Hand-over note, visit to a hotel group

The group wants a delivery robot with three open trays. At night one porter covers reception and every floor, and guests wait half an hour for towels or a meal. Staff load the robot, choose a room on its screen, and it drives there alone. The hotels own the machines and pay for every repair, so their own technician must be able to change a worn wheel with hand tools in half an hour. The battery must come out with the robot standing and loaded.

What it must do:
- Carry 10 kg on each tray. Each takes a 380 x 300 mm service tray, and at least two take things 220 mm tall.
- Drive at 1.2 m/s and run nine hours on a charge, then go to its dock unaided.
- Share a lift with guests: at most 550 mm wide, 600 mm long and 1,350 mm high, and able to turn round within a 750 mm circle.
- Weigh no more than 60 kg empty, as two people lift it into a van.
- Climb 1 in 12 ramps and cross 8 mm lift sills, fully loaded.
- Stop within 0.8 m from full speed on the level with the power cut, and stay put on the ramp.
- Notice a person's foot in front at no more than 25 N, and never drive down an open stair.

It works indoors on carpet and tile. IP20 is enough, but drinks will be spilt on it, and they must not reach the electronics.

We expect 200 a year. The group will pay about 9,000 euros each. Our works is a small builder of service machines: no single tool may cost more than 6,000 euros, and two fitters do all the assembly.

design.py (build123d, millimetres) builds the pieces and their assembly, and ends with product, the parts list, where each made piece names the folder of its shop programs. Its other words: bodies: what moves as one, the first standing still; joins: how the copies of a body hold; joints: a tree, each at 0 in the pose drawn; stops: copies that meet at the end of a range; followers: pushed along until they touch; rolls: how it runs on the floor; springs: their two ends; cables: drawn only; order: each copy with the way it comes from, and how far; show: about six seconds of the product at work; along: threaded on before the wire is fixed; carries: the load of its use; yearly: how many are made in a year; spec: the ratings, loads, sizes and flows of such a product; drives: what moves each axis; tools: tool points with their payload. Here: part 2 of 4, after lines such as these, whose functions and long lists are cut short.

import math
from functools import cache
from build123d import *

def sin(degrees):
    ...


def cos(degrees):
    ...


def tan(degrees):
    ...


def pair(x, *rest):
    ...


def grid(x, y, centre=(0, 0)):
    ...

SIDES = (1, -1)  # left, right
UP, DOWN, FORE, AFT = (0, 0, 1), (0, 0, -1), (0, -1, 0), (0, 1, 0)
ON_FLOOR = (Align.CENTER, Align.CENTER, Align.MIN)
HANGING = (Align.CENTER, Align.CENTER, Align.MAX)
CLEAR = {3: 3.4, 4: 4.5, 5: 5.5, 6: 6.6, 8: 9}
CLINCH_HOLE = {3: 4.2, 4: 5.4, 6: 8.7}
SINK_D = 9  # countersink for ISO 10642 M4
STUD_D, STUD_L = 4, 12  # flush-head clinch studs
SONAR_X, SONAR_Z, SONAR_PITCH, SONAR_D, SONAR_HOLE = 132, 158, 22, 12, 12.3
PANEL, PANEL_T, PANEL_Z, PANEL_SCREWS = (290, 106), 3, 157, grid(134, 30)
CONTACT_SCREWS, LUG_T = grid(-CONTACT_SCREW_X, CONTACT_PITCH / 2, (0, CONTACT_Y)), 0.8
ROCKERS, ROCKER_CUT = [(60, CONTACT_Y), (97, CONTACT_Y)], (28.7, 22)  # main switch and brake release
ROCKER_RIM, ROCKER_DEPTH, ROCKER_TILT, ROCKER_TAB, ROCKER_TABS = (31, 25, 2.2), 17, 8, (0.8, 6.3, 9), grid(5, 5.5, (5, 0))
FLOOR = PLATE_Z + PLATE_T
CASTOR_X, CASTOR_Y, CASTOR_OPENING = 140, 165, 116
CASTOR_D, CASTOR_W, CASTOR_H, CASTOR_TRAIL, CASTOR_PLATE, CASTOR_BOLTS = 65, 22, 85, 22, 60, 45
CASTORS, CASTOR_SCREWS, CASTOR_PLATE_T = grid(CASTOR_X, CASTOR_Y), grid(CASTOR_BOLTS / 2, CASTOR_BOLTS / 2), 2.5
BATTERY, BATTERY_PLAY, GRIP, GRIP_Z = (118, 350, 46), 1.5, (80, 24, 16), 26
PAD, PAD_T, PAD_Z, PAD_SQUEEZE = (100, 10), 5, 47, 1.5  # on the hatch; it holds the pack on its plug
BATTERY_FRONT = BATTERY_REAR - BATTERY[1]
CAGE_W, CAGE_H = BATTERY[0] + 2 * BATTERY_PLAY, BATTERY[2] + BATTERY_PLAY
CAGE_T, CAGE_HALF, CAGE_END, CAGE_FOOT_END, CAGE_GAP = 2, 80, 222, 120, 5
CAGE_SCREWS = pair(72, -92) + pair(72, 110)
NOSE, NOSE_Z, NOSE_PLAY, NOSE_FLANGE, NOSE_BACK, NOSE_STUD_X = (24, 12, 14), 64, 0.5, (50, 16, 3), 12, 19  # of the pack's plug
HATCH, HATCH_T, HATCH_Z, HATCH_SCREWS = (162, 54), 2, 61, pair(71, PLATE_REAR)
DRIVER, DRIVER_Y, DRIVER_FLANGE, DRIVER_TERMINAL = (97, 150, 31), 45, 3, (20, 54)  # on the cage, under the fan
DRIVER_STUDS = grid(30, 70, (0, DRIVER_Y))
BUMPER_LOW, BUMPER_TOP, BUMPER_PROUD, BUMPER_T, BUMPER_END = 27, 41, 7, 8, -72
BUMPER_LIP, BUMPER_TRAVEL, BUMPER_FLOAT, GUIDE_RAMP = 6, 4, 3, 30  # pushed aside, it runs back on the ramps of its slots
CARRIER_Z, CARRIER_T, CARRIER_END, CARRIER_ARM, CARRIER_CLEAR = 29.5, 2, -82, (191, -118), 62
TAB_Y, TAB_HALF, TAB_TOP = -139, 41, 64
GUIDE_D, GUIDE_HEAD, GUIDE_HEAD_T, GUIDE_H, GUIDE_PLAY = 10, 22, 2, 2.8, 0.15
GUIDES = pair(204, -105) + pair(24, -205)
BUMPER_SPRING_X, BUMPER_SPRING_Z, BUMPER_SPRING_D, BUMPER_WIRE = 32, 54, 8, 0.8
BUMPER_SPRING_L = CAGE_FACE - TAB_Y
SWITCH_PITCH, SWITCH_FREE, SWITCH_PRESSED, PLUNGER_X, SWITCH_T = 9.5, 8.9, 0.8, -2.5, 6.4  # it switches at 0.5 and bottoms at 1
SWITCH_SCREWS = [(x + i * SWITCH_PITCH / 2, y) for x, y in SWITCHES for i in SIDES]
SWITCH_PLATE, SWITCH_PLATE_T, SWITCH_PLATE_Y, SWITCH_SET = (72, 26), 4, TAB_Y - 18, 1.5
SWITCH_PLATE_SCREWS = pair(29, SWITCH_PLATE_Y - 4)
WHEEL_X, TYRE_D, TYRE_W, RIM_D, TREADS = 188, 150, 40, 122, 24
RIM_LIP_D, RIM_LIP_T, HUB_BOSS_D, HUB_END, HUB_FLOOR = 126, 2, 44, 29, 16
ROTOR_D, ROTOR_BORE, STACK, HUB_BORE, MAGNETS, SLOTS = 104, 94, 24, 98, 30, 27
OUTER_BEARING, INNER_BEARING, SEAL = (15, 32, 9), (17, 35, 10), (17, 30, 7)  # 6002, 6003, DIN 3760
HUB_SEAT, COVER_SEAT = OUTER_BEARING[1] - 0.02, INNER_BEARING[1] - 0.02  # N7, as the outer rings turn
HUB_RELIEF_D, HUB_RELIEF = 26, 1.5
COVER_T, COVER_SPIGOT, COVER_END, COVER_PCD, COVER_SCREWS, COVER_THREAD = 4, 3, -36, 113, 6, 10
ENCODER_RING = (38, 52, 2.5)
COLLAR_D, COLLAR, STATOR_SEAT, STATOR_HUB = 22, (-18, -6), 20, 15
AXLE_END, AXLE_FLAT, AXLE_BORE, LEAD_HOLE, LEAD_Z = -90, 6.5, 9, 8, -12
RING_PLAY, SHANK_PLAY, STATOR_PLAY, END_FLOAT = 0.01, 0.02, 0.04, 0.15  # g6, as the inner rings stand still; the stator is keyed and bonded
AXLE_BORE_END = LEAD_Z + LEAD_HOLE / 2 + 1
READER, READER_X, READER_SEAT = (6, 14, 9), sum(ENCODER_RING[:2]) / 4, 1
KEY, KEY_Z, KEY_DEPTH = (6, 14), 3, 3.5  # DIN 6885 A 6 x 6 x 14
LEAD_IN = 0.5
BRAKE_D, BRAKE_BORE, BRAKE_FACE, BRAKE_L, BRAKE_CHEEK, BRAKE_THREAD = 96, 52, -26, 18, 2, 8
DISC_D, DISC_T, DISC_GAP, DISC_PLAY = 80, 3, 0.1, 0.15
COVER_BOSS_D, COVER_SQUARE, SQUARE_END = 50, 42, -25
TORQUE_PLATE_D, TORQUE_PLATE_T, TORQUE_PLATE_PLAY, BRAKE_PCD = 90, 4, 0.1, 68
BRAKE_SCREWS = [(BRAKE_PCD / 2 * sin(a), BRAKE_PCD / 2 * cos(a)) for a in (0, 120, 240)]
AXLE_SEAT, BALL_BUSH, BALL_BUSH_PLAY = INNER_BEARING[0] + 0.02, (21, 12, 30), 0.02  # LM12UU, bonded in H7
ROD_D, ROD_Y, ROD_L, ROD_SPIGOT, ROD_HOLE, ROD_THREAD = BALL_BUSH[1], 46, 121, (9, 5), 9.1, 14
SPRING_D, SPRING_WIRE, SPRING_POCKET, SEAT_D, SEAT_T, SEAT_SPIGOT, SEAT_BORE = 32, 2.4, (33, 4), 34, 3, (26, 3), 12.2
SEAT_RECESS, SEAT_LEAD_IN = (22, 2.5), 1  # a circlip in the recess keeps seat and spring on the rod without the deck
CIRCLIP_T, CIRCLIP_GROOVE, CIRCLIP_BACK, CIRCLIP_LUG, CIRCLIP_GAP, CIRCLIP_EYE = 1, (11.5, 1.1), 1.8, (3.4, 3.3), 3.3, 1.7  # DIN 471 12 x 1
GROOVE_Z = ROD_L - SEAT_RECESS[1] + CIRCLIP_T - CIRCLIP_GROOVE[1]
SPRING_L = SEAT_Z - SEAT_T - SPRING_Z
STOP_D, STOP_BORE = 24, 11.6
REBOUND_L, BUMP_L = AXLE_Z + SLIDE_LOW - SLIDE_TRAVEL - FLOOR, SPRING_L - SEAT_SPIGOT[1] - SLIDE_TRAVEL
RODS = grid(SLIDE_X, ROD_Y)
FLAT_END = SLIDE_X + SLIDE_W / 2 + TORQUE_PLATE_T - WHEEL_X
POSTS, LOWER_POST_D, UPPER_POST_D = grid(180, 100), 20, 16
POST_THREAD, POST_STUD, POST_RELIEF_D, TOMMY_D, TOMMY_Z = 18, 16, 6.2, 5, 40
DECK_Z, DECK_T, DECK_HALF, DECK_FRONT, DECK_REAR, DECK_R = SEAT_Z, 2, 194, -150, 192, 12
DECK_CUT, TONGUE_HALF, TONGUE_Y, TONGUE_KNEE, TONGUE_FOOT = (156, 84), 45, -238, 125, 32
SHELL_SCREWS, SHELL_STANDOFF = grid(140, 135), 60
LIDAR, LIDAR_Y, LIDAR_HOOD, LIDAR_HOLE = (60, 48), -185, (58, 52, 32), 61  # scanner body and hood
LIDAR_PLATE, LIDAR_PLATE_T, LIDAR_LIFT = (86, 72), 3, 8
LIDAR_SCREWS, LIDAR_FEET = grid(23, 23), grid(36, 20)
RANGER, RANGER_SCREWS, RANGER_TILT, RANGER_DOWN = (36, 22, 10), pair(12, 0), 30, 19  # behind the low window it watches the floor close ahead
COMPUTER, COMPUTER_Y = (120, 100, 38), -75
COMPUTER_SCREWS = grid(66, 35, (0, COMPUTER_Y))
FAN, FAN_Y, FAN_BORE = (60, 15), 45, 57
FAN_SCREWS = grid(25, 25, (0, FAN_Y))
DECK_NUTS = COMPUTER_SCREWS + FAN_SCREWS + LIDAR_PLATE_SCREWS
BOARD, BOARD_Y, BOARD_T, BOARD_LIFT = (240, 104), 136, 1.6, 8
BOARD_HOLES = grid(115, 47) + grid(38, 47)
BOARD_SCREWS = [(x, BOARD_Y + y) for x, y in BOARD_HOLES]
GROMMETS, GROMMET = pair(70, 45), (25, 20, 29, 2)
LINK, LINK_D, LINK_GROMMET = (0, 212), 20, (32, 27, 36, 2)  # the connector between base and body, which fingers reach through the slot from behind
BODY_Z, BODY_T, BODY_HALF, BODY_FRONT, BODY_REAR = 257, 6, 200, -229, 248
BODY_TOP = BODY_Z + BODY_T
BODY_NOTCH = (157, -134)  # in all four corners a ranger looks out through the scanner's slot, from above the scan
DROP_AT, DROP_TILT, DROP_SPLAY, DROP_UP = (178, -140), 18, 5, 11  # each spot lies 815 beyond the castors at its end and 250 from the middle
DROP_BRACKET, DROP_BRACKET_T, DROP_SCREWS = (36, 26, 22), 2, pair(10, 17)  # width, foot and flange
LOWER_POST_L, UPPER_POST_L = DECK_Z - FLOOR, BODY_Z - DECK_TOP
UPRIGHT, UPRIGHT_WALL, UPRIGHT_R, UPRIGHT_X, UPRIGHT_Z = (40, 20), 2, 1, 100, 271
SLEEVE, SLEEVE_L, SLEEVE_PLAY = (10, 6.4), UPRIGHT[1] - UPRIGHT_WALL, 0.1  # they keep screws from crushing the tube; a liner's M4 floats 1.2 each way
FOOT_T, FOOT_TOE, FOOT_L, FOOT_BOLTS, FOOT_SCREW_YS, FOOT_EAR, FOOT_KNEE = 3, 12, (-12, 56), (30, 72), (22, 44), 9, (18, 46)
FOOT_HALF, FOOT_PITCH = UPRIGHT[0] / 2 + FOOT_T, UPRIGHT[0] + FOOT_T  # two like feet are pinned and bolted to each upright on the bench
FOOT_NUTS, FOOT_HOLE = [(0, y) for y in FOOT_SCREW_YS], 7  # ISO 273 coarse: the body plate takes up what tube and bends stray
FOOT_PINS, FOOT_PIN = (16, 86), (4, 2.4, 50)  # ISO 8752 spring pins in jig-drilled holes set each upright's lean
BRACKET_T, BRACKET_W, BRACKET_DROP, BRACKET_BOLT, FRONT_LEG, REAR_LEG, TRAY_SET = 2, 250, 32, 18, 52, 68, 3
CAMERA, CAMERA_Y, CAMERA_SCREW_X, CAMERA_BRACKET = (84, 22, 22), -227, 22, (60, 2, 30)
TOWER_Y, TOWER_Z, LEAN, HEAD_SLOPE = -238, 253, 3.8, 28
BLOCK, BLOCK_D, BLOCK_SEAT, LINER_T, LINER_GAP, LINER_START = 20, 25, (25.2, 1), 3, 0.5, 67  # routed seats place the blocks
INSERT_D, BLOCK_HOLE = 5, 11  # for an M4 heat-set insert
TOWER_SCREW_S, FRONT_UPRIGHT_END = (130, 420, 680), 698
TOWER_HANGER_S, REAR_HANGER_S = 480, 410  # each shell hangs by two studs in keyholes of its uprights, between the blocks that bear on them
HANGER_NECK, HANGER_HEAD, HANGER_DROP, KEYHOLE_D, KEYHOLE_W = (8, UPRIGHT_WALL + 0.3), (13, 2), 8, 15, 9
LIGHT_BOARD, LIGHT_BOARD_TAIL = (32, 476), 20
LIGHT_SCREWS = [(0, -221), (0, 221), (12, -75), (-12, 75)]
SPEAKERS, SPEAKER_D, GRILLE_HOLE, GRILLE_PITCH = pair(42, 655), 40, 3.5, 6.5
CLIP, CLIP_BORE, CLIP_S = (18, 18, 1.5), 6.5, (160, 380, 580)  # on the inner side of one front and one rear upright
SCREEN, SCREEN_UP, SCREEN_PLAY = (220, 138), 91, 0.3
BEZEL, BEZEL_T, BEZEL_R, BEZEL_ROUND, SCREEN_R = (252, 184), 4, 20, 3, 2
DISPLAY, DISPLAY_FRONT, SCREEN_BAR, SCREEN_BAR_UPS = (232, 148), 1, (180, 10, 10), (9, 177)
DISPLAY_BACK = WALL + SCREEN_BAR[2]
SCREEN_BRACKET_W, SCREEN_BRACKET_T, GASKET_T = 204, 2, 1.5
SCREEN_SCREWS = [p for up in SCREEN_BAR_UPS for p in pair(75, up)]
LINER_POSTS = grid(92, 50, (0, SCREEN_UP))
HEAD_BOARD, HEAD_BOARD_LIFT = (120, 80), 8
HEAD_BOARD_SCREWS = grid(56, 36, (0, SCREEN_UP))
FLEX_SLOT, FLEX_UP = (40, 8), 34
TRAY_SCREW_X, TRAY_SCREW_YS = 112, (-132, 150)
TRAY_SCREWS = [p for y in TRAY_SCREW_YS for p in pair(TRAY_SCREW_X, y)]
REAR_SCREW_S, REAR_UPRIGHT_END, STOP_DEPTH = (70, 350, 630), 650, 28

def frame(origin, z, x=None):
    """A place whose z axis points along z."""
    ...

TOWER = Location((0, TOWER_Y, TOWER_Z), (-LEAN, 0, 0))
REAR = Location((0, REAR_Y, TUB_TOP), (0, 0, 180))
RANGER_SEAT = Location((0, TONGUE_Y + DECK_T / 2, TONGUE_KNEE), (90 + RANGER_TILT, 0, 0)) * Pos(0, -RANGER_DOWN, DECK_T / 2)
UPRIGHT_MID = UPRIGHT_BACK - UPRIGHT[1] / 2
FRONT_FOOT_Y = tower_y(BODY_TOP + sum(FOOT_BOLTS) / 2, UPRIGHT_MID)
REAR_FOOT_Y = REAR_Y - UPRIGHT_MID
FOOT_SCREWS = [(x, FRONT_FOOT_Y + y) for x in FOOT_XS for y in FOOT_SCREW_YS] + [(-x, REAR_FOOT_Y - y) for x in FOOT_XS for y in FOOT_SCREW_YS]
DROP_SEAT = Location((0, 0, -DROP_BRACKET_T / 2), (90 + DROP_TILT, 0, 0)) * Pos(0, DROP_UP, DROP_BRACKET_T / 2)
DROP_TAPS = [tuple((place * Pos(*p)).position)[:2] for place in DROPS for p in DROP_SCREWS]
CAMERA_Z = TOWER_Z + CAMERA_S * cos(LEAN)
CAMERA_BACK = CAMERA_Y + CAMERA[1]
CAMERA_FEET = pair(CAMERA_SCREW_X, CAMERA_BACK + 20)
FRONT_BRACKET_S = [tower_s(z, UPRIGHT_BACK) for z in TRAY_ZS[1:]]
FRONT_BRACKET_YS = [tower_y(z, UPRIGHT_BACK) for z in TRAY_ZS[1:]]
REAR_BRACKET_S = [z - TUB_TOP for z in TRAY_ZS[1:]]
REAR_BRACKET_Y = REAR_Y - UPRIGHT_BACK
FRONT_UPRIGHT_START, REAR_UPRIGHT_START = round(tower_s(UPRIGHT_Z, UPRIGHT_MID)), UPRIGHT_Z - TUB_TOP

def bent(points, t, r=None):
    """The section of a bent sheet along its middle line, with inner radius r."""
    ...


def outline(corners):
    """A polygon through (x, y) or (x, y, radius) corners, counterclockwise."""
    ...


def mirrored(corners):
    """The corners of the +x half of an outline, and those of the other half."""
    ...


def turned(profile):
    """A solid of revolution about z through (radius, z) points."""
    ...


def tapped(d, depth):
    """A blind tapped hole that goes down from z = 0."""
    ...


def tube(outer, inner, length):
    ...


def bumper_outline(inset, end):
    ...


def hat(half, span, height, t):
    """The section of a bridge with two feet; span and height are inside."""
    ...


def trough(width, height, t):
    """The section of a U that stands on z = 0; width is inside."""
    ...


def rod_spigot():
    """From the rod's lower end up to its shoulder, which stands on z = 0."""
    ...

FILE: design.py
def make_guide_rod():
    r = ROD_D / 2
    with BuildPart() as rod:
        add(turned([(0, -ROD_SPIGOT[1]), *rod_spigot(), (r, 0), (r, ROD_L - LEAD_IN), (r - LEAD_IN, ROD_L), (0, ROD_L)]))
        with Locations(frame((0, 0, -ROD_SPIGOT[1]), DOWN), (0, 0, ROD_L)):
            add(tapped(5, ROD_THREAD), mode=Mode.SUBTRACT)
        with Locations((0, 0, GROOVE_Z)):
            add(tube(ROD_D + 1, *CIRCLIP_GROOVE), mode=Mode.SUBTRACT)
    return rod.part


def seat_profile():
    return [(SEAT_D / 2, 0), (SEAT_D / 2, -SEAT_T), (SEAT_SPIGOT[0] / 2, -SEAT_T), (SEAT_SPIGOT[0] / 2, -SEAT_T - SEAT_SPIGOT[1] + LEAD_IN), (SEAT_SPIGOT[0] / 2 - LEAD_IN, -SEAT_T - SEAT_SPIGOT[1])]


def make_spring_seat():
    bore, recess, low = SEAT_BORE / 2, SEAT_RECESS[0] / 2, -SEAT_T - SEAT_SPIGOT[1]
    return turned([(bore, -SEAT_RECESS[1]), (recess, -SEAT_RECESS[1]), (recess, 0), *seat_profile(), (bore + SEAT_LEAD_IN, low), (bore, low + SEAT_LEAD_IN)])


def make_wheel_spring():
    return tube(SPRING_D, SPRING_D - 2 * SPRING_WIRE, SPRING_L)


def make_rebound_stop():
    return tube(STOP_D, STOP_BORE, REBOUND_L)


def make_bump_stop():
    return tube(STOP_D, STOP_BORE, BUMP_L)


def axle_profile():
    """From the outer end to the inner one."""
    small, large = ((bearing[0] - RING_PLAY) / 2 for bearing in (OUTER_BEARING, INNER_BEARING))
    seat, shank = (STATOR_SEAT - STATOR_PLAY) / 2, (INNER_BEARING[0] - SHANK_PLAY) / 2
    end, shoulder, ring = HUB_FLOOR + OUTER_BEARING[2], HUB_FLOOR - END_FLOAT, COLLAR[0] - INNER_BEARING[2]
    return [(small - LEAD_IN, end), (small, end - LEAD_IN), (small, shoulder), (seat - LEAD_IN, shoulder), (seat, shoulder - LEAD_IN),
            (seat, COLLAR[1]), (COLLAR_D / 2, COLLAR[1]), (COLLAR_D / 2, COLLAR[0]), (large, COLLAR[0]), (large, ring), (shank, ring - 1), (shank, AXLE_END + 3), (shank - 0.6, AXLE_END)]


def make_axle():
    """Flat, keyway and lead hole all face +y."""
    profile = axle_profile()
    with BuildPart() as axle:
        add(turned([(0, profile[0][1]), *profile, (AXLE_BORE / 2, AXLE_END), (AXLE_BORE / 2, AXLE_BORE_END), (0, AXLE_BORE_END + AXLE_BORE / 2 * tan(20))]))
        with Locations((0, AXLE_FLAT, FLAT_END)):
            Box(COLLAR_D, COLLAR_D, -AXLE_END, align=(Align.CENTER, Align.MIN, Align.MAX), mode=Mode.SUBTRACT)
        with BuildSketch(Plane.XZ.offset(KEY_DEPTH - STATOR_SEAT / 2)):
            with Locations((0, KEY_Z)):
                SlotOverall(KEY[1], KEY[0], rotation=90)
        extrude(amount=-KEY[0], mode=Mode.SUBTRACT)
        with Locations(frame((0, 0, LEAD_Z), AFT)):
            Cylinder(LEAD_HOLE / 2, COLLAR_D, align=ON_FLOOR, mode=Mode.SUBTRACT)
    return axle.part


def hub_profiles():
    """Outside from the open end to the boss, and inside from the open end to the floor."""
    edge, pocket = TYRE_W / 2, HUB_FLOOR + OUTER_BEARING[2]
    outside = [(RIM_D / 2 - LEAD_IN, -edge), (RIM_D / 2, -edge + LEAD_IN), (RIM_D / 2, edge), (RIM_LIP_D / 2, edge), (RIM_LIP_D / 2, edge + RIM_LIP_T),
               (HUB_BOSS_D / 2 + 4, edge + RIM_LIP_T + 2), (HUB_BOSS_D / 2, HUB_END)]
    inside = [(ROTOR_D / 2 + LEAD_IN, -edge), (ROTOR_D / 2, -edge + LEAD_IN), (ROTOR_D / 2, STACK / 2), (HUB_BORE / 2, STACK / 2), (HUB_BORE / 2, HUB_FLOOR),
              (HUB_SEAT / 2 + LEAD_IN, HUB_FLOOR), (HUB_SEAT / 2, HUB_FLOOR + LEAD_IN), (HUB_SEAT / 2, pocket), (HUB_RELIEF_D / 2, pocket), (HUB_RELIEF_D / 2, pocket + HUB_RELIEF)]
    return outside, inside


COVER_HOLES = [(COVER_PCD / 2 * cos(360 * k / COVER_SCREWS), COVER_PCD / 2 * sin(360 * k / COVER_SCREWS)) for k in range(COVER_SCREWS)]


def make_hub():
    outside, inside = hub_profiles()
    with BuildPart() as hub:
        add(turned([*outside, (0, HUB_END), (0, inside[-1][1]), *inside[::-1]]))
        with Locations(*[frame((x, y, -TYRE_W / 2), DOWN) for x, y in COVER_HOLES]):
            add(tapped(4, COVER_THREAD), mode=Mode.SUBTRACT)
    return hub.part


def cover_profiles():
    """Outside and inside, each from the face that looks into the hub."""
    joint, spigot, pocket = -TYRE_W / 2, (ROTOR_D - 0.04) / 2, COLLAR[0] - INNER_BEARING[2]
    face = joint + COVER_SPIGOT
    outside = [(spigot - LEAD_IN, face), (spigot, face - LEAD_IN), (spigot, joint), (RIM_LIP_D / 2, joint), (RIM_LIP_D / 2, joint - COVER_T),
               (COVER_BOSS_D / 2, joint - COVER_T), (COVER_BOSS_D / 2, COVER_END + 1), (COVER_BOSS_D / 2 - 1, COVER_END)]
    inside = [(ENCODER_RING[1] / 2 + 0.05, face), (ENCODER_RING[1] / 2 + 0.05, COLLAR[0]), (COVER_SEAT / 2 + LEAD_IN, COLLAR[0]), (COVER_SEAT / 2, COLLAR[0] - LEAD_IN),
              (COVER_SEAT / 2, pocket), (SEAL[1] / 2, pocket), (SEAL[1] / 2, COVER_END + LEAD_IN), (SEAL[1] / 2 + LEAD_IN, COVER_END)]
    return outside, inside


def make_hub_cover():
    outside, inside = cover_profiles()
    with BuildPart() as cover:
        add(turned([*outside, *inside[::-1]]))
        with Locations(*COVER_HOLES):
            Hole(CLEAR[4] / 2)
        with BuildSketch(Plane.XY.offset(SQUARE_END)):  # four flats drive the brake's disc
            Circle(COVER_BOSS_D)
            Rectangle(COVER_SQUARE, COVER_SQUARE, mode=Mode.SUBTRACT)
        extrude(amount=COVER_END - SQUARE_END, mode=Mode.SUBTRACT)
    return cover.part


def make_torque_plate():
    """Keyed on the axle's flat, between the flat's shoulder and the slide; z = 0 lies on the slide."""
    with BuildPart() as plate:
        Cylinder(TORQUE_PLATE_D / 2, TORQUE_PLATE_T, align=ON_FLOOR)
        with BuildSketch():
            Circle(INNER_BEARING[0] / 2 + TORQUE_PLATE_PLAY)
            with Locations((0, AXLE_FLAT + TORQUE_PLATE_PLAY)):
                Rectangle(COLLAR_D, COLLAR_D, align=(Align.CENTER, Align.MIN), mode=Mode.SUBTRACT)
        extrude(amount=TORQUE_PLATE_T, mode=Mode.SUBTRACT)
        with Locations(*[frame((x, y, 0), DOWN) for x, y in BRAKE_SCREWS]):
            CounterSinkHole(CLEAR[4] / 2, SINK_D / 2, TORQUE_PLATE_T, 90)
    return plate.part


def make_tyre():
    with BuildPart() as tyre:
        with BuildSketch(Plane.XZ) as section:
            with BuildLine():
                Polyline((TYRE_D / 2 - 2, -TYRE_W / 2), (RIM_D / 2, -TYRE_W / 2), (RIM_D / 2, TYRE_W / 2), (TYRE_D / 2 - 2, TYRE_W / 2))
                ThreePointArc((TYRE_D / 2 - 2, TYRE_W / 2), (TYRE_D / 2, 0), (TYRE_D / 2 - 2, -TYRE_W / 2))
            make_face()
            fillet(section.vertices().group_by(Axis.X)[-1], 5)
        revolve(axis=Axis.Z)
        for side in SIDES:  # staggered grooves in both shoulders
            with BuildSketch(Plane.XY.offset(side * 3)):
                with PolarLocations(TYRE_D / 2, TREADS, side * 90 / TREADS):
                    Rectangle(7, 3)
            extrude(amount=side * TYRE_W / 2, mode=Mode.SUBTRACT)
    return tyre.part


def guide_slot():
    """All the places that a guide takes in the carrier: it rests in the point of the V."""
    with BuildSketch() as slot:
        Polygon((0, 0), *mirrored([(-BUMPER_FLOAT, -BUMPER_FLOAT * tan(GUIDE_RAMP)), (-BUMPER_FLOAT, -BUMPER_TRAVEL)]), align=None)
        offset(amount=GUIDE_D / 2 + GUIDE_PLAY)
    return slot.sketch


def make_bumper_carrier():
    root, wide, deep = TAB_Y - 2 * CARRIER_T, CASTOR_X + CARRIER_CLEAR, -CASTOR_Y - CARRIER_CLEAR
    arm_x, arm_y = CARRIER_ARM
    corners = [(TAB_HALF, root), (TAB_HALF, 0), (arm_x, 0), (arm_x, arm_y, 10), (wide, arm_y + arm_x - wide, 10), (wide, deep, CARRIER_CLEAR), (TAB_HALF, deep, 30)]
    with BuildPart() as carrier:
        with BuildSketch(Plane.XY.offset(CARRIER_Z)):
            add(bumper_outline(BUMPER_T, CARRIER_END))
            for side in SIDES:  # room for the castors to swing
                add(outline([(side * c[0], *c[1:]) for c in corners[::-side]]), mode=Mode.SUBTRACT)
            with Locations((0, root)):
                Rectangle(2 * TAB_HALF, -root, align=(Align.CENTER, Align.MIN), mode=Mode.SUBTRACT)
            with Locations(*GUIDES):
                add(guide_slot(), mode=Mode.SUBTRACT)
        extrude(amount=CARRIER_T, dir=UP)
        extrude(Plane.YZ * bent([(root - 5, CARRIER_Z + CARRIER_T / 2), (TAB_Y - CARRIER_T / 2, CARRIER_Z + CARRIER_T / 2), (TAB_Y - CARRIER_T / 2, TAB_TOP)], CARRIER_T), TAB_HALF, both=True)
        with Locations(*[frame(p, AFT) for p in pair(BUMPER_SPRING_X, TAB_Y, BUMPER_SPRING_Z)]):
            Hole(STUD_D / 2, 2 * CARRIER_T)
    return carrier.part


def guide_profile():
    return [(GUIDE_D / 2 - 0.3, 0), (GUIDE_D / 2, -0.3), (GUIDE_D / 2, -GUIDE_H), (GUIDE_HEAD / 2, -GUIDE_H), (GUIDE_HEAD / 2, -GUIDE_H - GUIDE_HEAD_T)]


def make_bumper_guide():
    return turned([(CLEAR[5] / 2, 0), *guide_profile(), (CLEAR[5] / 2, -GUIDE_H - GUIDE_HEAD_T)])


def make_bumper_spring():
    return tube(BUMPER_SPRING_D, BUMPER_SPRING_D - 2 * BUMPER_WIRE, BUMPER_SPRING_L)


def make_battery_cage():
    """A tunnel, open at the back. Its front wall carries the pack's plug and the bumper's springs, its roof the motor driver."""
    start, middle, roof = BATTERY_FRONT + 3 * CAGE_T, BATTERY_FRONT - CAGE_T / 2, CAGE_H + CAGE_T / 2
    with BuildPart() as cage:
        extrude(Plane.XZ.offset(-start) * hat(CAGE_HALF, CAGE_W, CAGE_H, CAGE_T), CAGE_END - start, dir=AFT)
        with Locations((0, CAGE_FOOT_END)):  # the feet end ahead of the castors
            Box(2 * CAGE_HALF, CAGE_END, CAGE_GAP, align=(Align.CENTER, Align.MIN, Align.MIN), mode=Mode.SUBTRACT)
        extrude(Plane.YZ * bent([(start + 1, roof), (middle, roof), (middle, CAGE_GAP)], CAGE_T), CAGE_W / 2 - 3 * CAGE_T, both=True)
        with BuildSketch(Plane.XZ.offset(-BATTERY_FRONT)):
            with Locations((0, NOSE_Z - FLOOR)):
                RectangleRounded(*(v + 2 * NOSE_PLAY for v in NOSE[:2]), 2)
            with Locations(*pair(BUMPER_SPRING_X, BUMPER_SPRING_Z - FLOOR), *pair(NOSE_STUD_X, NOSE_Z - FLOOR)):
                Circle(STUD_D / 2)
        extrude(amount=CAGE_T, mode=Mode.SUBTRACT)
        for centres, d in ((CAGE_SCREWS, CLEAR[4]), (DRIVER_STUDS, STUD_D)):
            with Locations(*centres):
                Hole(d / 2)
    return cage.part


def make_battery_hatch():
    with BuildPart() as hatch:
        with BuildSketch():
            RectangleRounded(*HATCH, 6)
            with Locations(*[(x, 0) for x, _ in HATCH_SCREWS]):
                Circle(CLEAR[4] / 2, mode=Mode.SUBTRACT)
        extrude(amount=HATCH_T)
    return hatch.part


def make_battery_pad():
    return block((*PAD, PAD_T), 3)


def make_switch_plate():
    """Carries both bumper switches; its slots set them 1.5 either way."""
    with BuildPart() as plate:
        with BuildSketch():
            with Locations((0, SWITCH_PLATE_Y)):
                RectangleRounded(*SWITCH_PLATE, 3)
            with Locations(*SWITCH_PLATE_SCREWS):
                SlotOverall(CLEAR[4] + 2 * SWITCH_SET, CLEAR[4], rotation=90, mode=Mode.SUBTRACT)
        extrude(amount=SWITCH_PLATE_T)
        with Locations(*SWITCH_SCREWS):
            Hole(2 / 2)
    return plate.part


def make_lower_post():
    r = LOWER_POST_D / 2
    with BuildPart() as post:
        add(turned([(0, 0), (r - LEAD_IN, 0), (r, LEAD_IN), (r, LOWER_POST_L - LEAD_IN), (r - LEAD_IN, LOWER_POST_L), (0, LOWER_POST_L)]))
        with Locations(frame((0, 0, 0), DOWN), (0, 0, LOWER_POST_L)):
            add(tapped(8, POST_THREAD), mode=Mode.SUBTRACT)
        with Locations(frame((0, 0, TOMMY_Z), AFT)):
            Hole(TOMMY_D / 2)
    return post.part


def make_upper_post():
    r = UPPER_POST_D / 2
    with BuildPart() as post:
        add(turned([(0, -POST_STUD), (3, -POST_STUD), (4, 1 - POST_STUD), (4, -DECK_T), (POST_RELIEF_D / 2, -DECK_T), (POST_RELIEF_D / 2, 0), (r, 0),
                    (r, UPPER_POST_L - LEAD_IN), (r - LEAD_IN, UPPER_POST_L), (0, UPPER_POST_L)]))
        with Locations((0, 0, UPPER_POST_L)):
            add(tapped(8, POST_THREAD), mode=Mode.SUBTRACT)
        with Locations(frame((0, 0, TOMMY_Z), AFT)):
            Hole(TOMMY_D / 2)
    return post.part


def make_deck():
    root = TONGUE_Y + 2 * DECK_T
    half = [(TONGUE_HALF, root), (TONGUE_HALF, DECK_FRONT, DECK_R), (DECK_HALF, DECK_FRONT, 3 * DECK_R), (DECK_HALF, -DECK_CUT[1], 4), (DECK_CUT[0], -DECK_CUT[1], DECK_R),
            (*DECK_CUT, DECK_R), (DECK_HALF, DECK_CUT[1], 4), (DECK_HALF, DECK_REAR, 4 * DECK_R)]
    holes = [(POSTS, CLEAR[8]), (RODS, CLEAR[5]), (GROMMETS, GROMMET[0]), ([(0, FAN_Y)], FAN_BORE), (SHELL_SCREWS, CLEAR[4]), (DECK_NUTS, CLINCH_HOLE[4]), (BOARD_SCREWS, CLINCH_HOLE[3])]
    knee = Vector(TONGUE_Y + DECK_T / 2, TONGUE_KNEE - DECK_Z)
    with BuildPart() as deck:
        with BuildSketch():
            add(outline(mirrored(half)))
            for centres, d in holes:
                with Locations(*centres):
                    Circle(d / 2, mode=Mode.SUBTRACT)
        extrude(amount=DECK_T)
        flange = bent([(root + 1, DECK_T / 2), (knee.X, DECK_T / 2), knee, knee + Vector(sin(RANGER_TILT), -cos(RANGER_TILT)) * TONGUE_FOOT], DECK_T)
        extrude(Plane.YZ * flange, TONGUE_HALF, both=True)
        with Locations(Pos(0, 0, -DECK_Z) * RANGER_SEAT), Locations(*RANGER_SCREWS):
            Hole(CLEAR[3] / 2, 2 * DECK_T)
    return deck.part


def make_lidar_plate():
    with BuildPart() as plate:
        with BuildSketch():
            RectangleRounded(*LIDAR_PLATE, 4)
            with Locations(*LIDAR_FEET):
                Circle(CLEAR[4] / 2, mode=Mode.SUBTRACT)
            with Locations(*LIDAR_SCREWS):
                Circle(CLEAR[3] / 2, mode=Mode.SUBTRACT)
        extrude(amount=LIDAR_PLATE_T)
    return plate.part


def make_control_board():
    with BuildPart() as board:
        with BuildSketch():
            Rectangle(*BOARD)
            with Locations(*BOARD_HOLES):
                Circle(3.2 / 2, mode=Mode.SUBTRACT)
        extrude(amount=BOARD_T)
    return board.part


# Body frame

def make_body_plate():
    with BuildPart() as plate:
        with BuildSketch():
            add(outline(mirrored([(BODY_NOTCH[0], BODY_FRONT, 8), (*BODY_NOTCH, 3), (BODY_HALF, BODY_NOTCH[1], 4),
                                  (BODY_HALF, -BODY_NOTCH[1], 4), (BODY_NOTCH[0], -BODY_NOTCH[1], 3), (BODY_NOTCH[0], BODY_REAR, 8)])))
            for centres, d in [(POSTS, CLEAR[8]), (FOOT_SCREWS, FOOT_HOLE), (TRAY_SCREWS, CLEAR[4]), ([LINK], LINK_D + 0.3)]:
                with Locations(*centres):
                    Circle(d / 2, mode=Mode.SUBTRACT)
        extrude(amount=BODY_T)
        with Locations(*CAMERA_FEET, *DROP_TAPS):
            Hole(4 / 2)
    return plate.part


def make_upright_foot():
    """An angle; the screws of its sole lie on x = 0."""
    top, (low, high), ear = FOOT_PINS[1], FOOT_KNEE, FOOT_T / 2 - FOOT_HALF
    with BuildPart() as foot:
        extrude(Plane.XZ * bent([(ear, top + FOOT_EAR + 1), (ear, FOOT_T / 2), (FOOT_TOE, FOOT_T / 2)], FOOT_T), FOOT_L[1] + 1, both=True)
        with BuildSketch(Plane.YZ):
            add(outline([(FOOT_L[0], 0), (FOOT_L[1], 0), (FOOT_L[1], low, 6), (FOOT_EAR, high, 6), (FOOT_EAR, top), (-FOOT_EAR, top), (-FOOT_EAR, high), (FOOT_L[0], low)]))
            with Locations((0, top)):
                Circle(FOOT_EAR)
            for heights, d in ((FOOT_BOLTS, CLEAR[6]), (FOOT_PINS, FOOT_PIN[0])):
                with Locations(*[(0, z) for z in heights]):
                    Circle(d / 2, mode=Mode.SUBTRACT)
        extrude(amount=UPRIGHT[0], both=True, mode=Mode.INTERSECT)
        with Locations(*FOOT_NUTS):
            Hole(CLINCH_HOLE[6] / 2)
    return foot.part


def upright_holes(front):
    """(mouth, direction, diameter, depth) of each hole, with z = s and the tube's middle on x = y = 0."""
    place, y, brackets, liner = (TOWER, FRONT_FOOT_Y, FRONT_BRACKET_S, TOWER_SCREW_S) if front else (REAR, REAR_FOOT_Y, REAR_BRACKET_S, REAR_SCREW_S)
    width, depth = UPRIGHT
    feet = [((place.inverse() * Pos(0, y, BODY_TOP + z)).position, d) for heights, d in ((FOOT_BOLTS, CLEAR[6]), (FOOT_PINS, FOOT_PIN[0])) for z in heights]
    sleeved = [((0, -depth / 2, s - BRACKET_BOLT), AFT) for s in brackets] + [((0, depth / 2, s), FORE) for s in liner]
    return ([((-width / 2, p.Y - UPRIGHT_MID, p.Z), (1, 0, 0), d, width) for p, d in feet]
            + [(mouth, way, CLEAR[6], depth) for mouth, way in sleeved] + [(mouth, way, SLEEVE[0] + SLEEVE_PLAY, UPRIGHT_WALL) for mouth, way in sleeved])


def keyhole(s):
    """The eye and the slot in an upright's front wall, for a hanger whose neck comes to rest at s."""
    low, high = s + (KEYHOLE_W - HANGER_NECK[0]) / 2, s + HANGER_DROP
    return Plane.XZ * Pos(0, high) * Circle(KEYHOLE_D / 2), Plane.XZ * Pos(0, (low + high) / 2) * SlotCenterToCenter(high - low, KEYHOLE_W, rotation=90)


def upright(start, end, holes, hanger):
    cuts = keyhole(hanger)
    with BuildPart() as post:
        with BuildSketch(Plane.XY.offset(start)):
            RectangleRounded(*UPRIGHT, UPRIGHT_R)
            Rectangle(*(v - 2 * UPRIGHT_WALL for v in UPRIGHT), mode=Mode.SUBTRACT)
        extrude(amount=end - start)
        for mouth, way, d, depth in holes:
            with Locations(frame(mouth, way)):
                Hole(d / 2, depth + 1)
        for cut in cuts:
            extrude(cut, UPRIGHT[1], dir=FORE, mode=Mode.SUBTRACT)
    return post.part


def make_front_upright():
    return upright(FRONT_UPRIGHT_START, FRONT_UPRIGHT_END, upright_holes(True), TOWER_HANGER_S)


def make_rear_upright():
    return upright(REAR_UPRIGHT_START, REAR_UPRIGHT_END, upright_holes(False), REAR_HANGER_S)


def tray_bracket(lean, leg, rows):
    """The origin is where the tray's underside meets the uprights; the shelf points to +y."""
    corner = Vector(BRACKET_T / 2 * (1 / cos(lean) - tan(lean)), -BRACKET_T / 2)
    down = Vector(-sin(lean), -cos(lean))
    with BuildPart() as bracket:
        extrude(Plane.YZ * bent([corner + down * (BRACKET_DROP - BRACKET_T / 2), corner, (leg, -BRACKET_T / 2)], BRACKET_T), BRACKET_W / 2, both=True)
        with BuildSketch():
            with Locations(*[p for y in rows for p in pair(TRAY_SCREW_X, y)]):
                SlotCenterToCenter(2 * TRAY_SET, CLEAR[5], rotation=90)
        extrude(amount=-BRACKET_T, mode=Mode.SUBTRACT)
        with Locations(Rot(-lean, 0, 0)), Locations(*[frame(p, AFT) for p in pair(UPRIGHT_X, 0, -BRACKET_BOLT)]):
            Hole(CLEAR[6] / 2, 2 * BRACKET_T)
    return bracket.part


def make_front_bracket():
    return tray_bracket(LEAN, FRONT_LEG, [TRAY_SCREW_YS[0] - y for y in FRONT_BRACKET_YS])


def make_rear_bracket():
    return tray_bracket(0, REAR_LEG, [REAR_BRACKET_Y - TRAY_SCREW_YS[1]])

def make_shell_block():
    """Bonded inside a shell; the insert goes in at z = 0."""
    with BuildPart() as block:
        Cylinder(BLOCK_D / 2, BLOCK + BLOCK_SEAT[1], align=HANGING)
        add(turned([(0, 0), (0, -BLOCK_HOLE - INSERT_D / 2 * tan(31)), (INSERT_D / 2, -BLOCK_HOLE), (INSERT_D / 2, 0)]), mode=Mode.SUBTRACT)
    return block.part


def hanger_profile():
    """From the block outward; the chamfer under the head draws it behind the upright's wall."""
    neck, head, length = HANGER_NECK[0] / 2, HANGER_HEAD[0] / 2, HANGER_NECK[1]
    return [(neck - 0.3, 0), (neck, 0.3), (neck, length), (head - 1, length), (head, length + 1), (head, length + HANGER_HEAD[1])]


def make_shell_hanger():
    return turned([(CLEAR[4] / 2, 0), *hanger_profile(), (CLEAR[4] / 2, HANGER_NECK[1] + HANGER_HEAD[1])])


def make_drop_bracket():
    """Its foot lies under the body plate, and its flange rises through the notch."""
    (width, foot, flange), t = DROP_BRACKET, DROP_BRACKET_T
    knee = Vector(0, -t / 2)
    with BuildPart() as bracket:
        extrude(Plane.YZ * bent([knee + Vector(-sin(DROP_TILT), cos(DROP_TILT)) * flange, knee, (foot, -t / 2)], t), width / 2, both=True)
        with Locations(*DROP_SCREWS):
            Hole(CLEAR[4] / 2, 2 * t)
        with Locations(DROP_SEAT), Locations(*RANGER_SCREWS):
            Hole(CLEAR[3] / 2, 2 * t)
    return bracket.part


def make_camera_bracket():
    width, t, leg = CAMERA_BRACKET
    with BuildPart() as bracket:
        extrude(Plane.YZ * bent([(t / 2, CAMERA_Z - BODY_TOP + CAMERA[2] / 2), (t / 2, t / 2), (leg, t / 2)], t), width / 2, both=True)
        with Locations(*[(x, y - CAMERA_BACK) for x, y in CAMERA_FEET]):
            Hole(CLEAR[4] / 2)
        with Locations(*[frame(p, AFT) for p in pair(CAMERA_SCREW_X, 0, CAMERA_Z - BODY_TOP)]):
            Hole(CLEAR[3] / 2)
    return bracket.part


def make_screen_bar():
    with BuildPart() as bar:
        Box(*SCREEN_BAR, align=ON_FLOOR)
        with Locations(*[(x, 0) for x, _ in SCREEN_SCREWS[:2]]):
            Hole(4 / 2)  # M3 inserts
    return bar.part


def make_screen_gasket():
    with BuildPart() as gasket:
        with BuildSketch():
            RectangleRounded(*DISPLAY, 2)
            RectangleRounded(SCREEN[0] + 1, SCREEN[1] + 1, 2, mode=Mode.SUBTRACT)
        extrude(amount=GASKET_T)
    return gasket.part


def make_screen_bracket():
    low, high = SCREEN_BAR_UPS[0] - 6, SCREEN_BAR_UPS[1] + 5
    with BuildPart() as bracket:
        with BuildSketch():
            with Locations((0, (low + high) / 2)):
                RectangleRounded(SCREEN_BRACKET_W, high - low, 6)
            with Locations((0, FLEX_UP)):
                SlotOverall(*FLEX_SLOT, mode=Mode.SUBTRACT)
            for centres, d in [(SCREEN_SCREWS, CLEAR[3]), (LINER_POSTS + HEAD_BOARD_SCREWS, CLINCH_HOLE[3])]:
                with Locations(*centres):
                    Circle(d / 2, mode=Mode.SUBTRACT)
        extrude(amount=SCREEN_BRACKET_T)
    return bracket.part


def make_light_board():
    with BuildPart() as board:
        with BuildSketch():
            with Locations((0, -LIGHT_BOARD_TAIL / 2)):
                Rectangle(*LIGHT_BOARD)
            with Locations(*LIGHT_SCREWS):
                Circle(3.2 / 2, mode=Mode.SUBTRACT)
        extrude(amount=BOARD_T)
    return board.part


# Bought units

def make_stator():
    with BuildPart() as stator:
        with BuildSketch(Plane.XY.offset(-STACK / 2)):
            Circle(ROTOR_BORE / 2 - 0.5)
            with PolarLocations(40, SLOTS):
                Rectangle(14, 3, mode=Mode.SUBTRACT)
            Circle(29, mode=Mode.SUBTRACT)
        extrude(amount=STACK)
        with PolarLocations(38, SLOTS, 180 / SLOTS):  # end windings
            Box(10, 6, STACK + 5)
        with Locations((0, 0, COLLAR[1])):
            Cylinder(30, 4, align=ON_FLOOR)
            Cylinder(16, STATOR_HUB, align=ON_FLOOR)
        with Locations((READER_X, 0, COLLAR[1])):  # seat for the encoder's reader
            Box(READER[0] + 0.1, READER[1] + 0.1, READER_SEAT, align=ON_FLOOR, mode=Mode.SUBTRACT)
        Hole(STATOR_SEAT / 2)
        with Locations((0, STATOR_SEAT / 2)):
            Box(KEY[0], 5.6, 2 * STACK, mode=Mode.SUBTRACT)
    return stator.part


def make_rotor():
    with BuildPart() as rotor:
        with BuildSketch():
            Circle((ROTOR_D - 0.06) / 2)
            Circle(ROTOR_BORE / 2, mode=Mode.SUBTRACT)
            with PolarLocations(ROTOR_BORE / 2, MAGNETS):  # gaps between the magnets
                Rectangle(5, 1.2, mode=Mode.SUBTRACT)
        extrude(amount=STACK / 2, both=True)
    return rotor.part


def make_key():
    with BuildPart() as key:
        with BuildSketch(Plane.XZ):
            SlotOverall(KEY[1], KEY[0], rotation=90)
        extrude(amount=-KEY[0])
    return key.part


def bearing_ring(size, outer):
    bore, outside, width = size
    race = bore + 0.32 * (outside - bore)
    if not outer:
        return tube(race, bore, width)
    lip, shield = race / 2 + 0.1, outside / 2 - 0.16 * (outside - bore)
    return turned([(lip, 0.3), (shield, 0.3), (shield, 0), (outside / 2, 0), (outside / 2, width), (shield, width), (shield, width - 0.3), (lip, width - 0.3)])


def make_seal():
    r, h, w = SEAL[0] / 2, (SEAL[1] - SEAL[0]) / 2, SEAL[2]
    case = [(0.93, 0), (1, 0.1), (1, 0.9), (0.93, 1), (0.76, 1), (0.72, 0.95), (0.72, 0.28)]
    lip = [(0.3, 0.28), (0.25, 0.42), (0.3, 0.56), (0.36, 0.8), (0.3, 0.95), (0.23, 0.95), (0, 0.72), (0.2, 0.28), (0.22, 0)]
    return turned([*[(r + a * h, b * w) for a, b in case], *[(r + a * w, b * w) for a, b in lip]])


def make_ball_bush():
    """Its seals lie a little inside its ends."""
    r, bore, length = (BALL_BUSH[0] - BALL_BUSH_PLAY) / 2, BALL_BUSH[1] / 2 + 0.02, BALL_BUSH[2]
    end = [(bore, 0.6), (r - 1.8, 0.6), (r - 1.8, 0), (r - 0.4, 0), (r, 0.4)]
    return turned([*end, *[(x, length - z) for x, z in end[::-1]]])


def block(size, radius=1):
    with BuildPart() as body:
        with BuildSketch():
            RectangleRounded(*size[:2], radius)
        extrude(amount=size[2])
    return body.part


def make_castor_plate():
    with BuildPart() as plate:
        with Locations((0, 0, -CASTOR_PLATE_T)):
            add(block((CASTOR_PLATE, CASTOR_PLATE, CASTOR_PLATE_T), 6))
        with GridLocations(CASTOR_BOLTS, CASTOR_BOLTS, 2, 2):
            Hole(6.5 / 2)
        add(turned([(0, -2.5), (0, -15), (6, -15), (6, -13.2), (4, -13.2), (4, -6.3), (20, -6.3), (16, -2.5)]))  # upper race and king pin
    return plate.part


CASTOR_AXLE = (0, CASTOR_TRAIL, CASTOR_D / 2 - CASTOR_H)


def make_castor_fork():
    with BuildPart() as fork:
        extrude(Plane((0, 0, -10.5), (1, 0, 0), AFT) * trough(CASTOR_W + 4, CASTOR_H, 2.5), CASTOR_D, both=True)
        with BuildSketch(Plane.YZ):
            Polygon((-21, -10), (-21, -18), (CASTOR_TRAIL - 7, CASTOR_AXLE[2] - 5), (CASTOR_TRAIL + 8.5, CASTOR_AXLE[2]), (21, -10), align=None)
            with Locations(CASTOR_AXLE[1:]):
                Circle(9)
        extrude(amount=CASTOR_D, both=True, mode=Mode.INTERSECT)
        add(turned([(0, -6.5), (0, -10.5), (21, -10.5), (20, -6.5)]))  # lower race
        Hole(4.1, 14)
        with Locations(frame(CASTOR_AXLE, (1, 0, 0))):
            Cylinder(3, CASTOR_W + 9)
        for side in SIDES:  # the low heads of the axle's sleeve and screw
            with BuildSketch(Plane(frame((side * (CASTOR_W / 2 + 4.5), *CASTOR_AXLE[1:]), (side, 0, 0)))):
                Circle(6)
                RegularPolygon(2, 6, major_radius=False, mode=Mode.SUBTRACT)
            extrude(amount=1.5)
    return fork.part


def make_castor_wheel():
    w, r = CASTOR_W / 2, CASTOR_D / 2
    half = [(3.1, -w - 1.8), (7, -w - 1.8), (7, -5), (r - 9, -5), (r - 8, -w), (r, -w, 4)]
    with BuildPart() as wheel:
        revolve(Plane.XZ * outline([*half, *[(c[0], -c[1], *c[2:]) for c in half[::-1]]]), Axis.Z)
    return wheel.part


def make_battery():
    """Its socket end lies on y = 0."""
    with BuildPart() as pack:
        Box(*BATTERY, align=(Align.CENTER, Align.MIN, Align.MIN))
        fillet(pack.edges().filter_by(Axis.Y), 4)
        with Locations(frame((0, 0, NOSE_Z - FLOOR), AFT)):
            add(block((NOSE[0] + 2 * NOSE_PLAY, NOSE[1] + 2 * NOSE_PLAY, NOSE[2]), 2), mode=Mode.SUBTRACT)
        with Locations((0, BATTERY[1], GRIP_Z)):  # four fingers go in and hook up behind the lip
            Box(*GRIP, align=(Align.CENTER, Align.MAX, Align.CENTER), mode=Mode.SUBTRACT)
            with Locations((0, -4)):
                Box(GRIP[0], GRIP[1] - 4, GRIP[2], align=(Align.CENTER, Align.MAX, Align.MIN), mode=Mode.SUBTRACT)
    return pack.part


def make_battery_plug():
    """The tapered nose points along z and draws the pack into line."""
    with BuildPart() as plug:
        add(block(NOSE, 2.5))
        chamfer(plug.edges().group_by(Axis.Z)[-1], 2)
        for size in (NOSE_FLANGE, (NOSE[0], NOSE_FLANGE[1], NOSE_BACK)):
            with Locations((0, 0, -size[2])):
                add(block(size, 2))
        with Locations(*pair(NOSE_STUD_X, 0)):
            Hole(CLEAR[4] / 2)
    return plug.part


def make_brake_body():
    """Cheek, dust ring, armature and magnet, round the room for the disc. It is drawn open."""
    bore, rim, near = BRAKE_BORE / 2, BRAKE_D / 2, -BRAKE_CHEEK
    far, ring = near - DISC_T - 2 * DISC_GAP, DISC_D / 2 + 1
    with BuildPart() as body:
        add(turned([(bore, 0), (rim, 0), (rim, -BRAKE_L), (bore, -BRAKE_L), (bore, far), (ring, far), (ring, near), (bore, near)]))
        with Locations(*[(x, y, -BRAKE_L) for x, y in BRAKE_SCREWS]):
            Hole(4 / 2, BRAKE_THREAD)
    return body.part


def make_brake_disc():
    with BuildPart() as disc:
        with Locations((0, 0, -BRAKE_CHEEK - DISC_GAP)):
            Cylinder(DISC_D / 2, DISC_T, align=HANGING)
        with BuildSketch():
            Circle(COVER_BOSS_D / 2 + 2 * DISC_PLAY)
            Rectangle(COVER_SQUARE + 2 * DISC_PLAY, COVER_SQUARE + 2 * DISC_PLAY, mode=Mode.INTERSECT)
        extrude(amount=-BRAKE_L, mode=Mode.SUBTRACT)
    return disc.part


def make_motor_driver():
    with BuildPart() as driver:
        add(block((*DRIVER[:2], DRIVER_FLANGE), 3))
        add(block((DRIVER[0], DRIVER[1] - 24, DRIVER[2] - 6), 2))
        with Locations((0, 0, DRIVER[2] - 6)):
            with GridLocations(1, 7, 1, 13):  # fins
                Box(DRIVER[0] - 10, 2, 6, align=ON_FLOOR)
            with Locations(*grid(*DRIVER_TERMINAL)):  # plug-in terminals
                Box(30, 10, 10, align=ON_FLOOR)
        with Locations(*[(x, y - DRIVER_Y) for x, y in DRIVER_STUDS]):
            Hole(CLEAR[4] / 2)
    return driver.part


def make_computer():
    with BuildPart() as box:
        add(block((COMPUTER[0] + 24, COMPUTER[1] - 10, 2), 3))
        add(block((*COMPUTER[:2], COMPUTER[2] - 8), 3))
        with Locations((0, 0, COMPUTER[2] - 8)), GridLocations(8, 1, 14, 1):
            Box(2.5, COMPUTER[1] - 4, 8, align=ON_FLOOR)
        with Locations((0, COMPUTER[1] / 2, 16)), GridLocations(22, 1, 5, 1):  # sockets
            Box(14, 4, 10)
        with Locations(*[(x, y - COMPUTER_Y) for x, y in COMPUTER_SCREWS]):
            Hole(CLEAR[4] / 2)
    return box.part


def make_lidar():
    with BuildPart() as lidar:
        add(block((LIDAR[0], LIDAR[0], LIDAR[1]), 8))
        with Locations((0, 0, LIDAR[1])):
            Cone(LIDAR_HOOD[0] / 2, LIDAR_HOOD[1] / 2, LIDAR_HOOD[2], align=ON_FLOOR)
        fillet(lidar.edges().group_by(Axis.Z)[-1], 3)
        with Locations(frame((0, LIDAR[0] / 2, 36), AFT)):  # M12 plug
            Cylinder(7, 10, align=ON_FLOOR)
        with Locations(*LIDAR_SCREWS):
            Hole(3 / 2, 7)
    return lidar.part


def make_ranger():
    with BuildPart() as ranger:
        add(block(RANGER, 3))
        with Locations((0, 0, RANGER[2])), GridLocations(13, 1, 2, 1):
            Cylinder(4.5, 2)
        with Locations(*RANGER_SCREWS):
            Hole(3 / 2, 6)
    return ranger.part


def make_sonar():
    with BuildPart() as sonar:
        with Locations((0, 0, -16)):
            add(block((SONAR_PITCH + 22, 22, 10), 3))
        with GridLocations(SONAR_PITCH, 1, 2, 1):
            Cylinder(SONAR_D / 2, 6, align=HANGING)
    return sonar.part


def make_camera():
    with BuildPart() as camera:
        add(block((CAMERA[0], CAMERA[2], CAMERA[1]), 8))
        with Locations((0, 0, CAMERA[1])), GridLocations(17, 1, 4, 1):  # lenses and projector
            Hole(4, 1)
        with Locations(*pair(CAMERA_SCREW_X, 0)):
            Hole(3 / 2, 6)
    return camera.part


def make_display():
    with BuildPart() as display:
        with Locations((0, 0, -DISPLAY_BACK)):
            add(block((*DISPLAY, DISPLAY_BACK - DISPLAY_FRONT), 2))
        with Locations((0, 0, -DISPLAY_FRONT)):
            add(block((*SCREEN, DISPLAY_FRONT + BEZEL_T - 0.5), SCREEN_R))
    return display.part


def make_head_computer():
    with BuildPart() as board:
        add(block((*HEAD_BOARD, BOARD_T), 3))
        with Locations((0, 0, BOARD_T)):
            Box(40, 40, 3, align=ON_FLOOR)
            with GridLocations(5, 1, 8, 1):  # heat sink
                Box(1.5, 40, 10, align=ON_FLOOR)
            with Locations((0, 6 - HEAD_BOARD[1] / 2)), GridLocations(22, 1, 4, 1):  # sockets
                Box(15, 12, 8, align=ON_FLOOR)
        with Locations(*[(x, y - SCREEN_UP) for x, y in HEAD_BOARD_SCREWS]):
            Hole(3.2 / 2)
    return board.part


def make_speaker():
    r = SPEAKER_D / 2
    return turned([(r, 0), (r - 2.6, 0), (r - 2.6, 1), (0, 2), (0, 5.5), (8.5, 5.5), (8.5, 3.7), (r - 3.7, 3.7), (r, 1.5)])


def make_fan_frame():
    with BuildPart() as case:
        add(block((FAN[0], FAN[0], FAN[1]), 4))
        Hole(FAN_BORE / 2)
        with Locations(*[(x, y - FAN_Y) for x, y in FAN_SCREWS]):
            Hole(4.3 / 2)
        with PolarLocations(FAN_BORE / 4 + 0.5, 3):
            Box(FAN_BORE / 2, 3, 2.4, align=ON_FLOOR)
        Cylinder(14.5, 2.4, align=ON_FLOOR)
        Cylinder(4, 10, align=ON_FLOOR)
    return case.part


def make_fan_rotor():
    with BuildPart() as rotor:
        add(turned([(4.05, 2.7), (14.5, 2.7), (14.5, FAN[1] - 0.5), (0, FAN[1] - 0.5), (0, 10.2), (4.05, 10.2)]))
        with Locations((0, 0, 8.6)), PolarLocations(20, 7):
            Box(14, 13, 1, rotation=(40, 0, 0))
    return rotor.part


def make_switch_case():
    with BuildPart() as case:
        with Locations((0, 2.2)):
            Box(19.8, 10.2, SWITCH_T, align=ON_FLOOR)
        with GridLocations(SWITCH_PITCH, 1, 2, 1):
            Hole(2.35 / 2)
        with Locations(frame((PLUNGER_X, 7.3, SWITCH_T / 2), AFT)):
            Hole(1.05, 2.4)
        with Locations(*[(x, -6.1, SWITCH_T / 2) for x in (-8, 0.8, 8)]):  # solder tags
            Box(0.5, 6.4, 3.2)
    return case.part


def make_stop_body():
    with BuildPart() as body:
        add(turned([(0, -12), (8, -12), (8, 0), (10, 0), (10, 5), (5.05, 5), (5.05, -6), (0, -6)]))
        with Locations((0, 0, -12)):  # one block for the two contacts
            Box(11, 11, 16, align=HANGING)
        with Locations((0, 0, -28)), GridLocations(6, 7, 2, 2):
            Box(2.8, 0.5, 6, align=HANGING)
    return body.part


def make_stop_head():
    with BuildPart() as head:
        revolve(Plane.XZ * outline([(0, -2), (5, -2), (5, 13), (15, 13, 1), (15, 27, 6), (0, 27)]), Axis.Z)
    return head.part


def make_button_body():
    with BuildPart() as body:
        add(turned([(0, -26), (8, -26), (8, 0), (9, 0), (9, 1), (8, 2), (6.05, 2), (6.05, -6), (0, -6)]))
        with Locations((0, 0, -26)), GridLocations(8, 1, 2, 1):
            Box(0.5, 2.8, 7, align=HANGING)
    return body.part


def make_rocker_housing():
    length, width = ROCKER_CUT[0] - 0.5, ROCKER_CUT[1] - 0.3
    with BuildPart() as housing:
        add(block(ROCKER_RIM))
        Box(length, width, ROCKER_DEPTH, align=HANGING)
        with BuildSketch(Plane.XZ):  # snap wedges
            Polygon((length / 2, 1 - PANEL_T), (length / 2, -11), (length / 2 + 0.75, -PANEL_T - 2), align=None)
            mirror(about=Plane.YZ)
        extrude(amount=5, both=True)
        with Locations((0, 0, -5.6)):  # the rocker's well
            Box(length - 2, width - 1.4, ROCKER_DEPTH, align=ON_FLOOR, mode=Mode.SUBTRACT)
        with Locations(frame((0, 0, ROCKER_RIM[2] / 2), AFT)):
            Cylinder(0.65, width - 0.5, mode=Mode.SUBTRACT)
        with Locations(*[(x, y, -ROCKER_DEPTH) for x, y in ROCKER_TABS]):
            Box(*ROCKER_TAB, align=HANGING)
    return housing.part


def make_rocker():
    """Level, with its pivots on the y axis."""
    r, low = ROCKER_CUT[0] / 2 - 1.4, 1.4
    with BuildPart() as rocker:
        with BuildSketch(Plane.XZ):
            Circle(r)
            Polygon((0, low), *mirrored([(-r, low + r * tan(ROCKER_TILT)), (-r, -2)]), align=None, mode=Mode.INTERSECT)
        extrude(amount=ROCKER_CUT[1] / 2 - 1, both=True)
        with Locations(frame((0, 0, 0), AFT)):
            Cylinder(0.6, ROCKER_CUT[1] - 0.9)
    return rocker.part


def make_charging_socket():
    with BuildPart() as socket:
        add(turned([(0, -14), (6, -14), (6, 0), (6.9, 0), (6.9, 2), (3.15, 2), (3.15, -8), (1.2, -8), (1.2, 0), (0, 0)]))
        with Locations((0, 0, -14)), GridLocations(6, 1, 2, 1):
            Box(0.5, 2.5, 4.5, align=HANGING)
    return socket.part


def make_link_socket():
    r = LINK_D / 2
    return turned([(0, -2), (7, -2), (7, -12), (r, -12), (r, -3), (14, -3), (14, 0), (r, 0), (r, BODY_T + 8), (0, BODY_T + 8)])


def make_link_plug():
    return turned([(0, -42), (6, -42), (9, -34), (9, -20), (12, -20), (12, -4), (LINK_D / 2 + 0.05, -4), (LINK_D / 2 + 0.05, -12), (6.95, -12), (6.95, -2), (0, -2)])


def grommet(size, sheet):
    hole, bore, flange, t = size
    return turned([(bore / 2, -t), (flange / 2, -t), (flange / 2, 0), (hole / 2, 0), (hole / 2, sheet), (flange / 2, sheet), (flange / 2, sheet + t), (bore / 2, sheet + t)])


def make_cable_clip():
    with BuildPart() as clip:
        add(block(CLIP, 2))
        with BuildSketch(Plane.XZ):
            with Locations((0, CLIP[2] + CLIP_BORE / 2)):
                Circle(CLIP_BORE / 2 + 1.2)
                Circle(CLIP_BORE / 2 - 0.05, mode=Mode.SUBTRACT)
        extrude(amount=4, both=True)
    return clip.part


def make_ring_terminal():
    with BuildPart() as lug:
        Cylinder(4.25, LUG_T, align=ON_FLOOR)
        with Locations((6, 0)):
            Box(8, 4, LUG_T, align=ON_FLOOR)
        with Locations(frame((7.8, 0, 2.45), (1, 0, 0))):
            Cylinder(2.4, 10.5, align=ON_FLOOR)
        Hole(4.3 / 2)
    return lug.part


# Standard fasteners

def socketed(profile, key, top, depth):
    with BuildPart() as screw:
        add(turned(profile))
        with BuildSketch(Plane.XY.offset(top)):
            RegularPolygon(key / 2, 6, major_radius=False)
        extrude(amount=-depth, mode=Mode.SUBTRACT)
    return screw.part


def shank(d, length):
    tip = min(0.12 * d, 0.6)
    return [(0, -length), (d / 2 - tip, -length), (d / 2, tip - length)]


@cache
def cap_screw(d, length):
    """ISO 4762"""
    head, key = {2: (3.8, 1.5), 3: (5.5, 2.5), 4: (7, 3), 5: (8.5, 4), 6: (10, 5), 8: (13, 6)}[d]
    return socketed([*shank(d, length), (d / 2, 0), (head / 2, 0), (head / 2, 0.9 * d), (head / 2 - 0.09 * d, d), (0, d)], key, d, 0.55 * d)


@cache
def button_screw(d, length):
    """ISO 7380"""
    head, key = {3: (5.7, 2), 4: (7.6, 2.5), 5: (9.5, 3), 6: (10.5, 4), 8: (14, 5)}[d]
    high = 0.55 * d
    return socketed([*shank(d, length), (d / 2, 0), (head / 2, 0), (head / 2, 0.15 * high), (0.45 * head, 0.4 * high), (0.34 * head, 0.78 * high), (0.21 * head, high), (0, high)], key, high, 0.6 * high)


@cache
def sunk_screw(d, length):
    """ISO 10642"""
    return socketed([*shank(d, length), (d / 2, -0.62 * d), (1.12 * d, 0), (0, 0)], 2.5, 0, 0.44 * d)


def make_circlip():
    """DIN 471, sprung into its groove."""
    inner, (wide, high) = CIRCLIP_GROOVE[0] / 2, CIRCLIP_LUG
    lug = (CIRCLIP_GAP + wide) / 2
    with BuildPart() as ring:
        with BuildSketch():
            with Locations((0, 0.2 * CIRCLIP_BACK)):
                Circle(inner + 0.8 * CIRCLIP_BACK)
            with Locations(*pair(lug, -0.6 * inner)):
                Rectangle(wide, inner + high, align=(Align.CENTER, Align.MAX))
            Circle(inner + high, mode=Mode.INTERSECT)
            Circle(inner, mode=Mode.SUBTRACT)
            Rectangle(CIRCLIP_GAP, inner + 2 * high, align=(Align.CENTER, Align.MAX), mode=Mode.SUBTRACT)
            with Locations(*pair(lug, -math.sqrt((inner + high - CIRCLIP_EYE) ** 2 - lug ** 2))):
                Circle(CIRCLIP_EYE / 2, mode=Mode.SUBTRACT)
        extrude(amount=CIRCLIP_T)
    return ring.part


def make_spring_pin():
    """ISO 8752"""
    r, bore, length = FOOT_PIN[0] / 2, FOOT_PIN[1] / 2, FOOT_PIN[2]
    with BuildPart() as pin:
        add(turned([(bore, 0), (bore, -length), (r - 0.4, -length), (r, 0.75 - length), (r, -0.75), (r - 0.4, 0)]))
        Box(r, 0.5, length, align=(Align.MIN, Align.CENTER, Align.MAX), mode=Mode.SUBTRACT)
    return pin.part


@cache
def hexagon(d, across, height):
    """A plain nut or a hexagon standoff."""
    with BuildPart() as nut:
        with BuildSketch():
            RegularPolygon(across / 2, 6, major_radius=False)
            Circle(d / 2, mode=Mode.SUBTRACT)
        extrude(amount=height)
    return nut.part


@cache
def lock_nut(d):
    """ISO 10511"""
    across, body, high = {4: (7, 3.2, 5), 6: (10, 5.2, 7)}[d]
    with BuildPart() as nut:
        add(hexagon(d, across, body))
        add(turned([(d / 2, body), (0.47 * across, body), (0.4 * across, high), (d / 2, high)]))
    return nut.part


@cache
def clinch_nut(d):
    shank, (body, high) = CLINCH_HOLE[d] / 2, {4: (7.9, 2), 6: (11, 4)}[d]
    return turned([(d / 2, -0.9), (shank, -0.9), (shank, 0), (body / 2, 0), (body / 2, high), (d / 2, high)])


def insert(d, length):
    """A brass heat-set insert."""
    return turned([(d / 2, -length), (d / 2 + 0.5, -length), (d / 2 + 0.5, 0), (d / 2, 0)])


def make_stud():
    return turned([(0, 0), (STUD_D / 2, 0), (STUD_D / 2, STUD_L - 0.5), (STUD_D / 2 - 0.45, STUD_L), (0, STUD_L)])


# Places

def copies(shape, places):
    return [place * shape for place in places]


def at(points, z, way=UP):
    return [frame((x, y, z), way) for x, y in points]
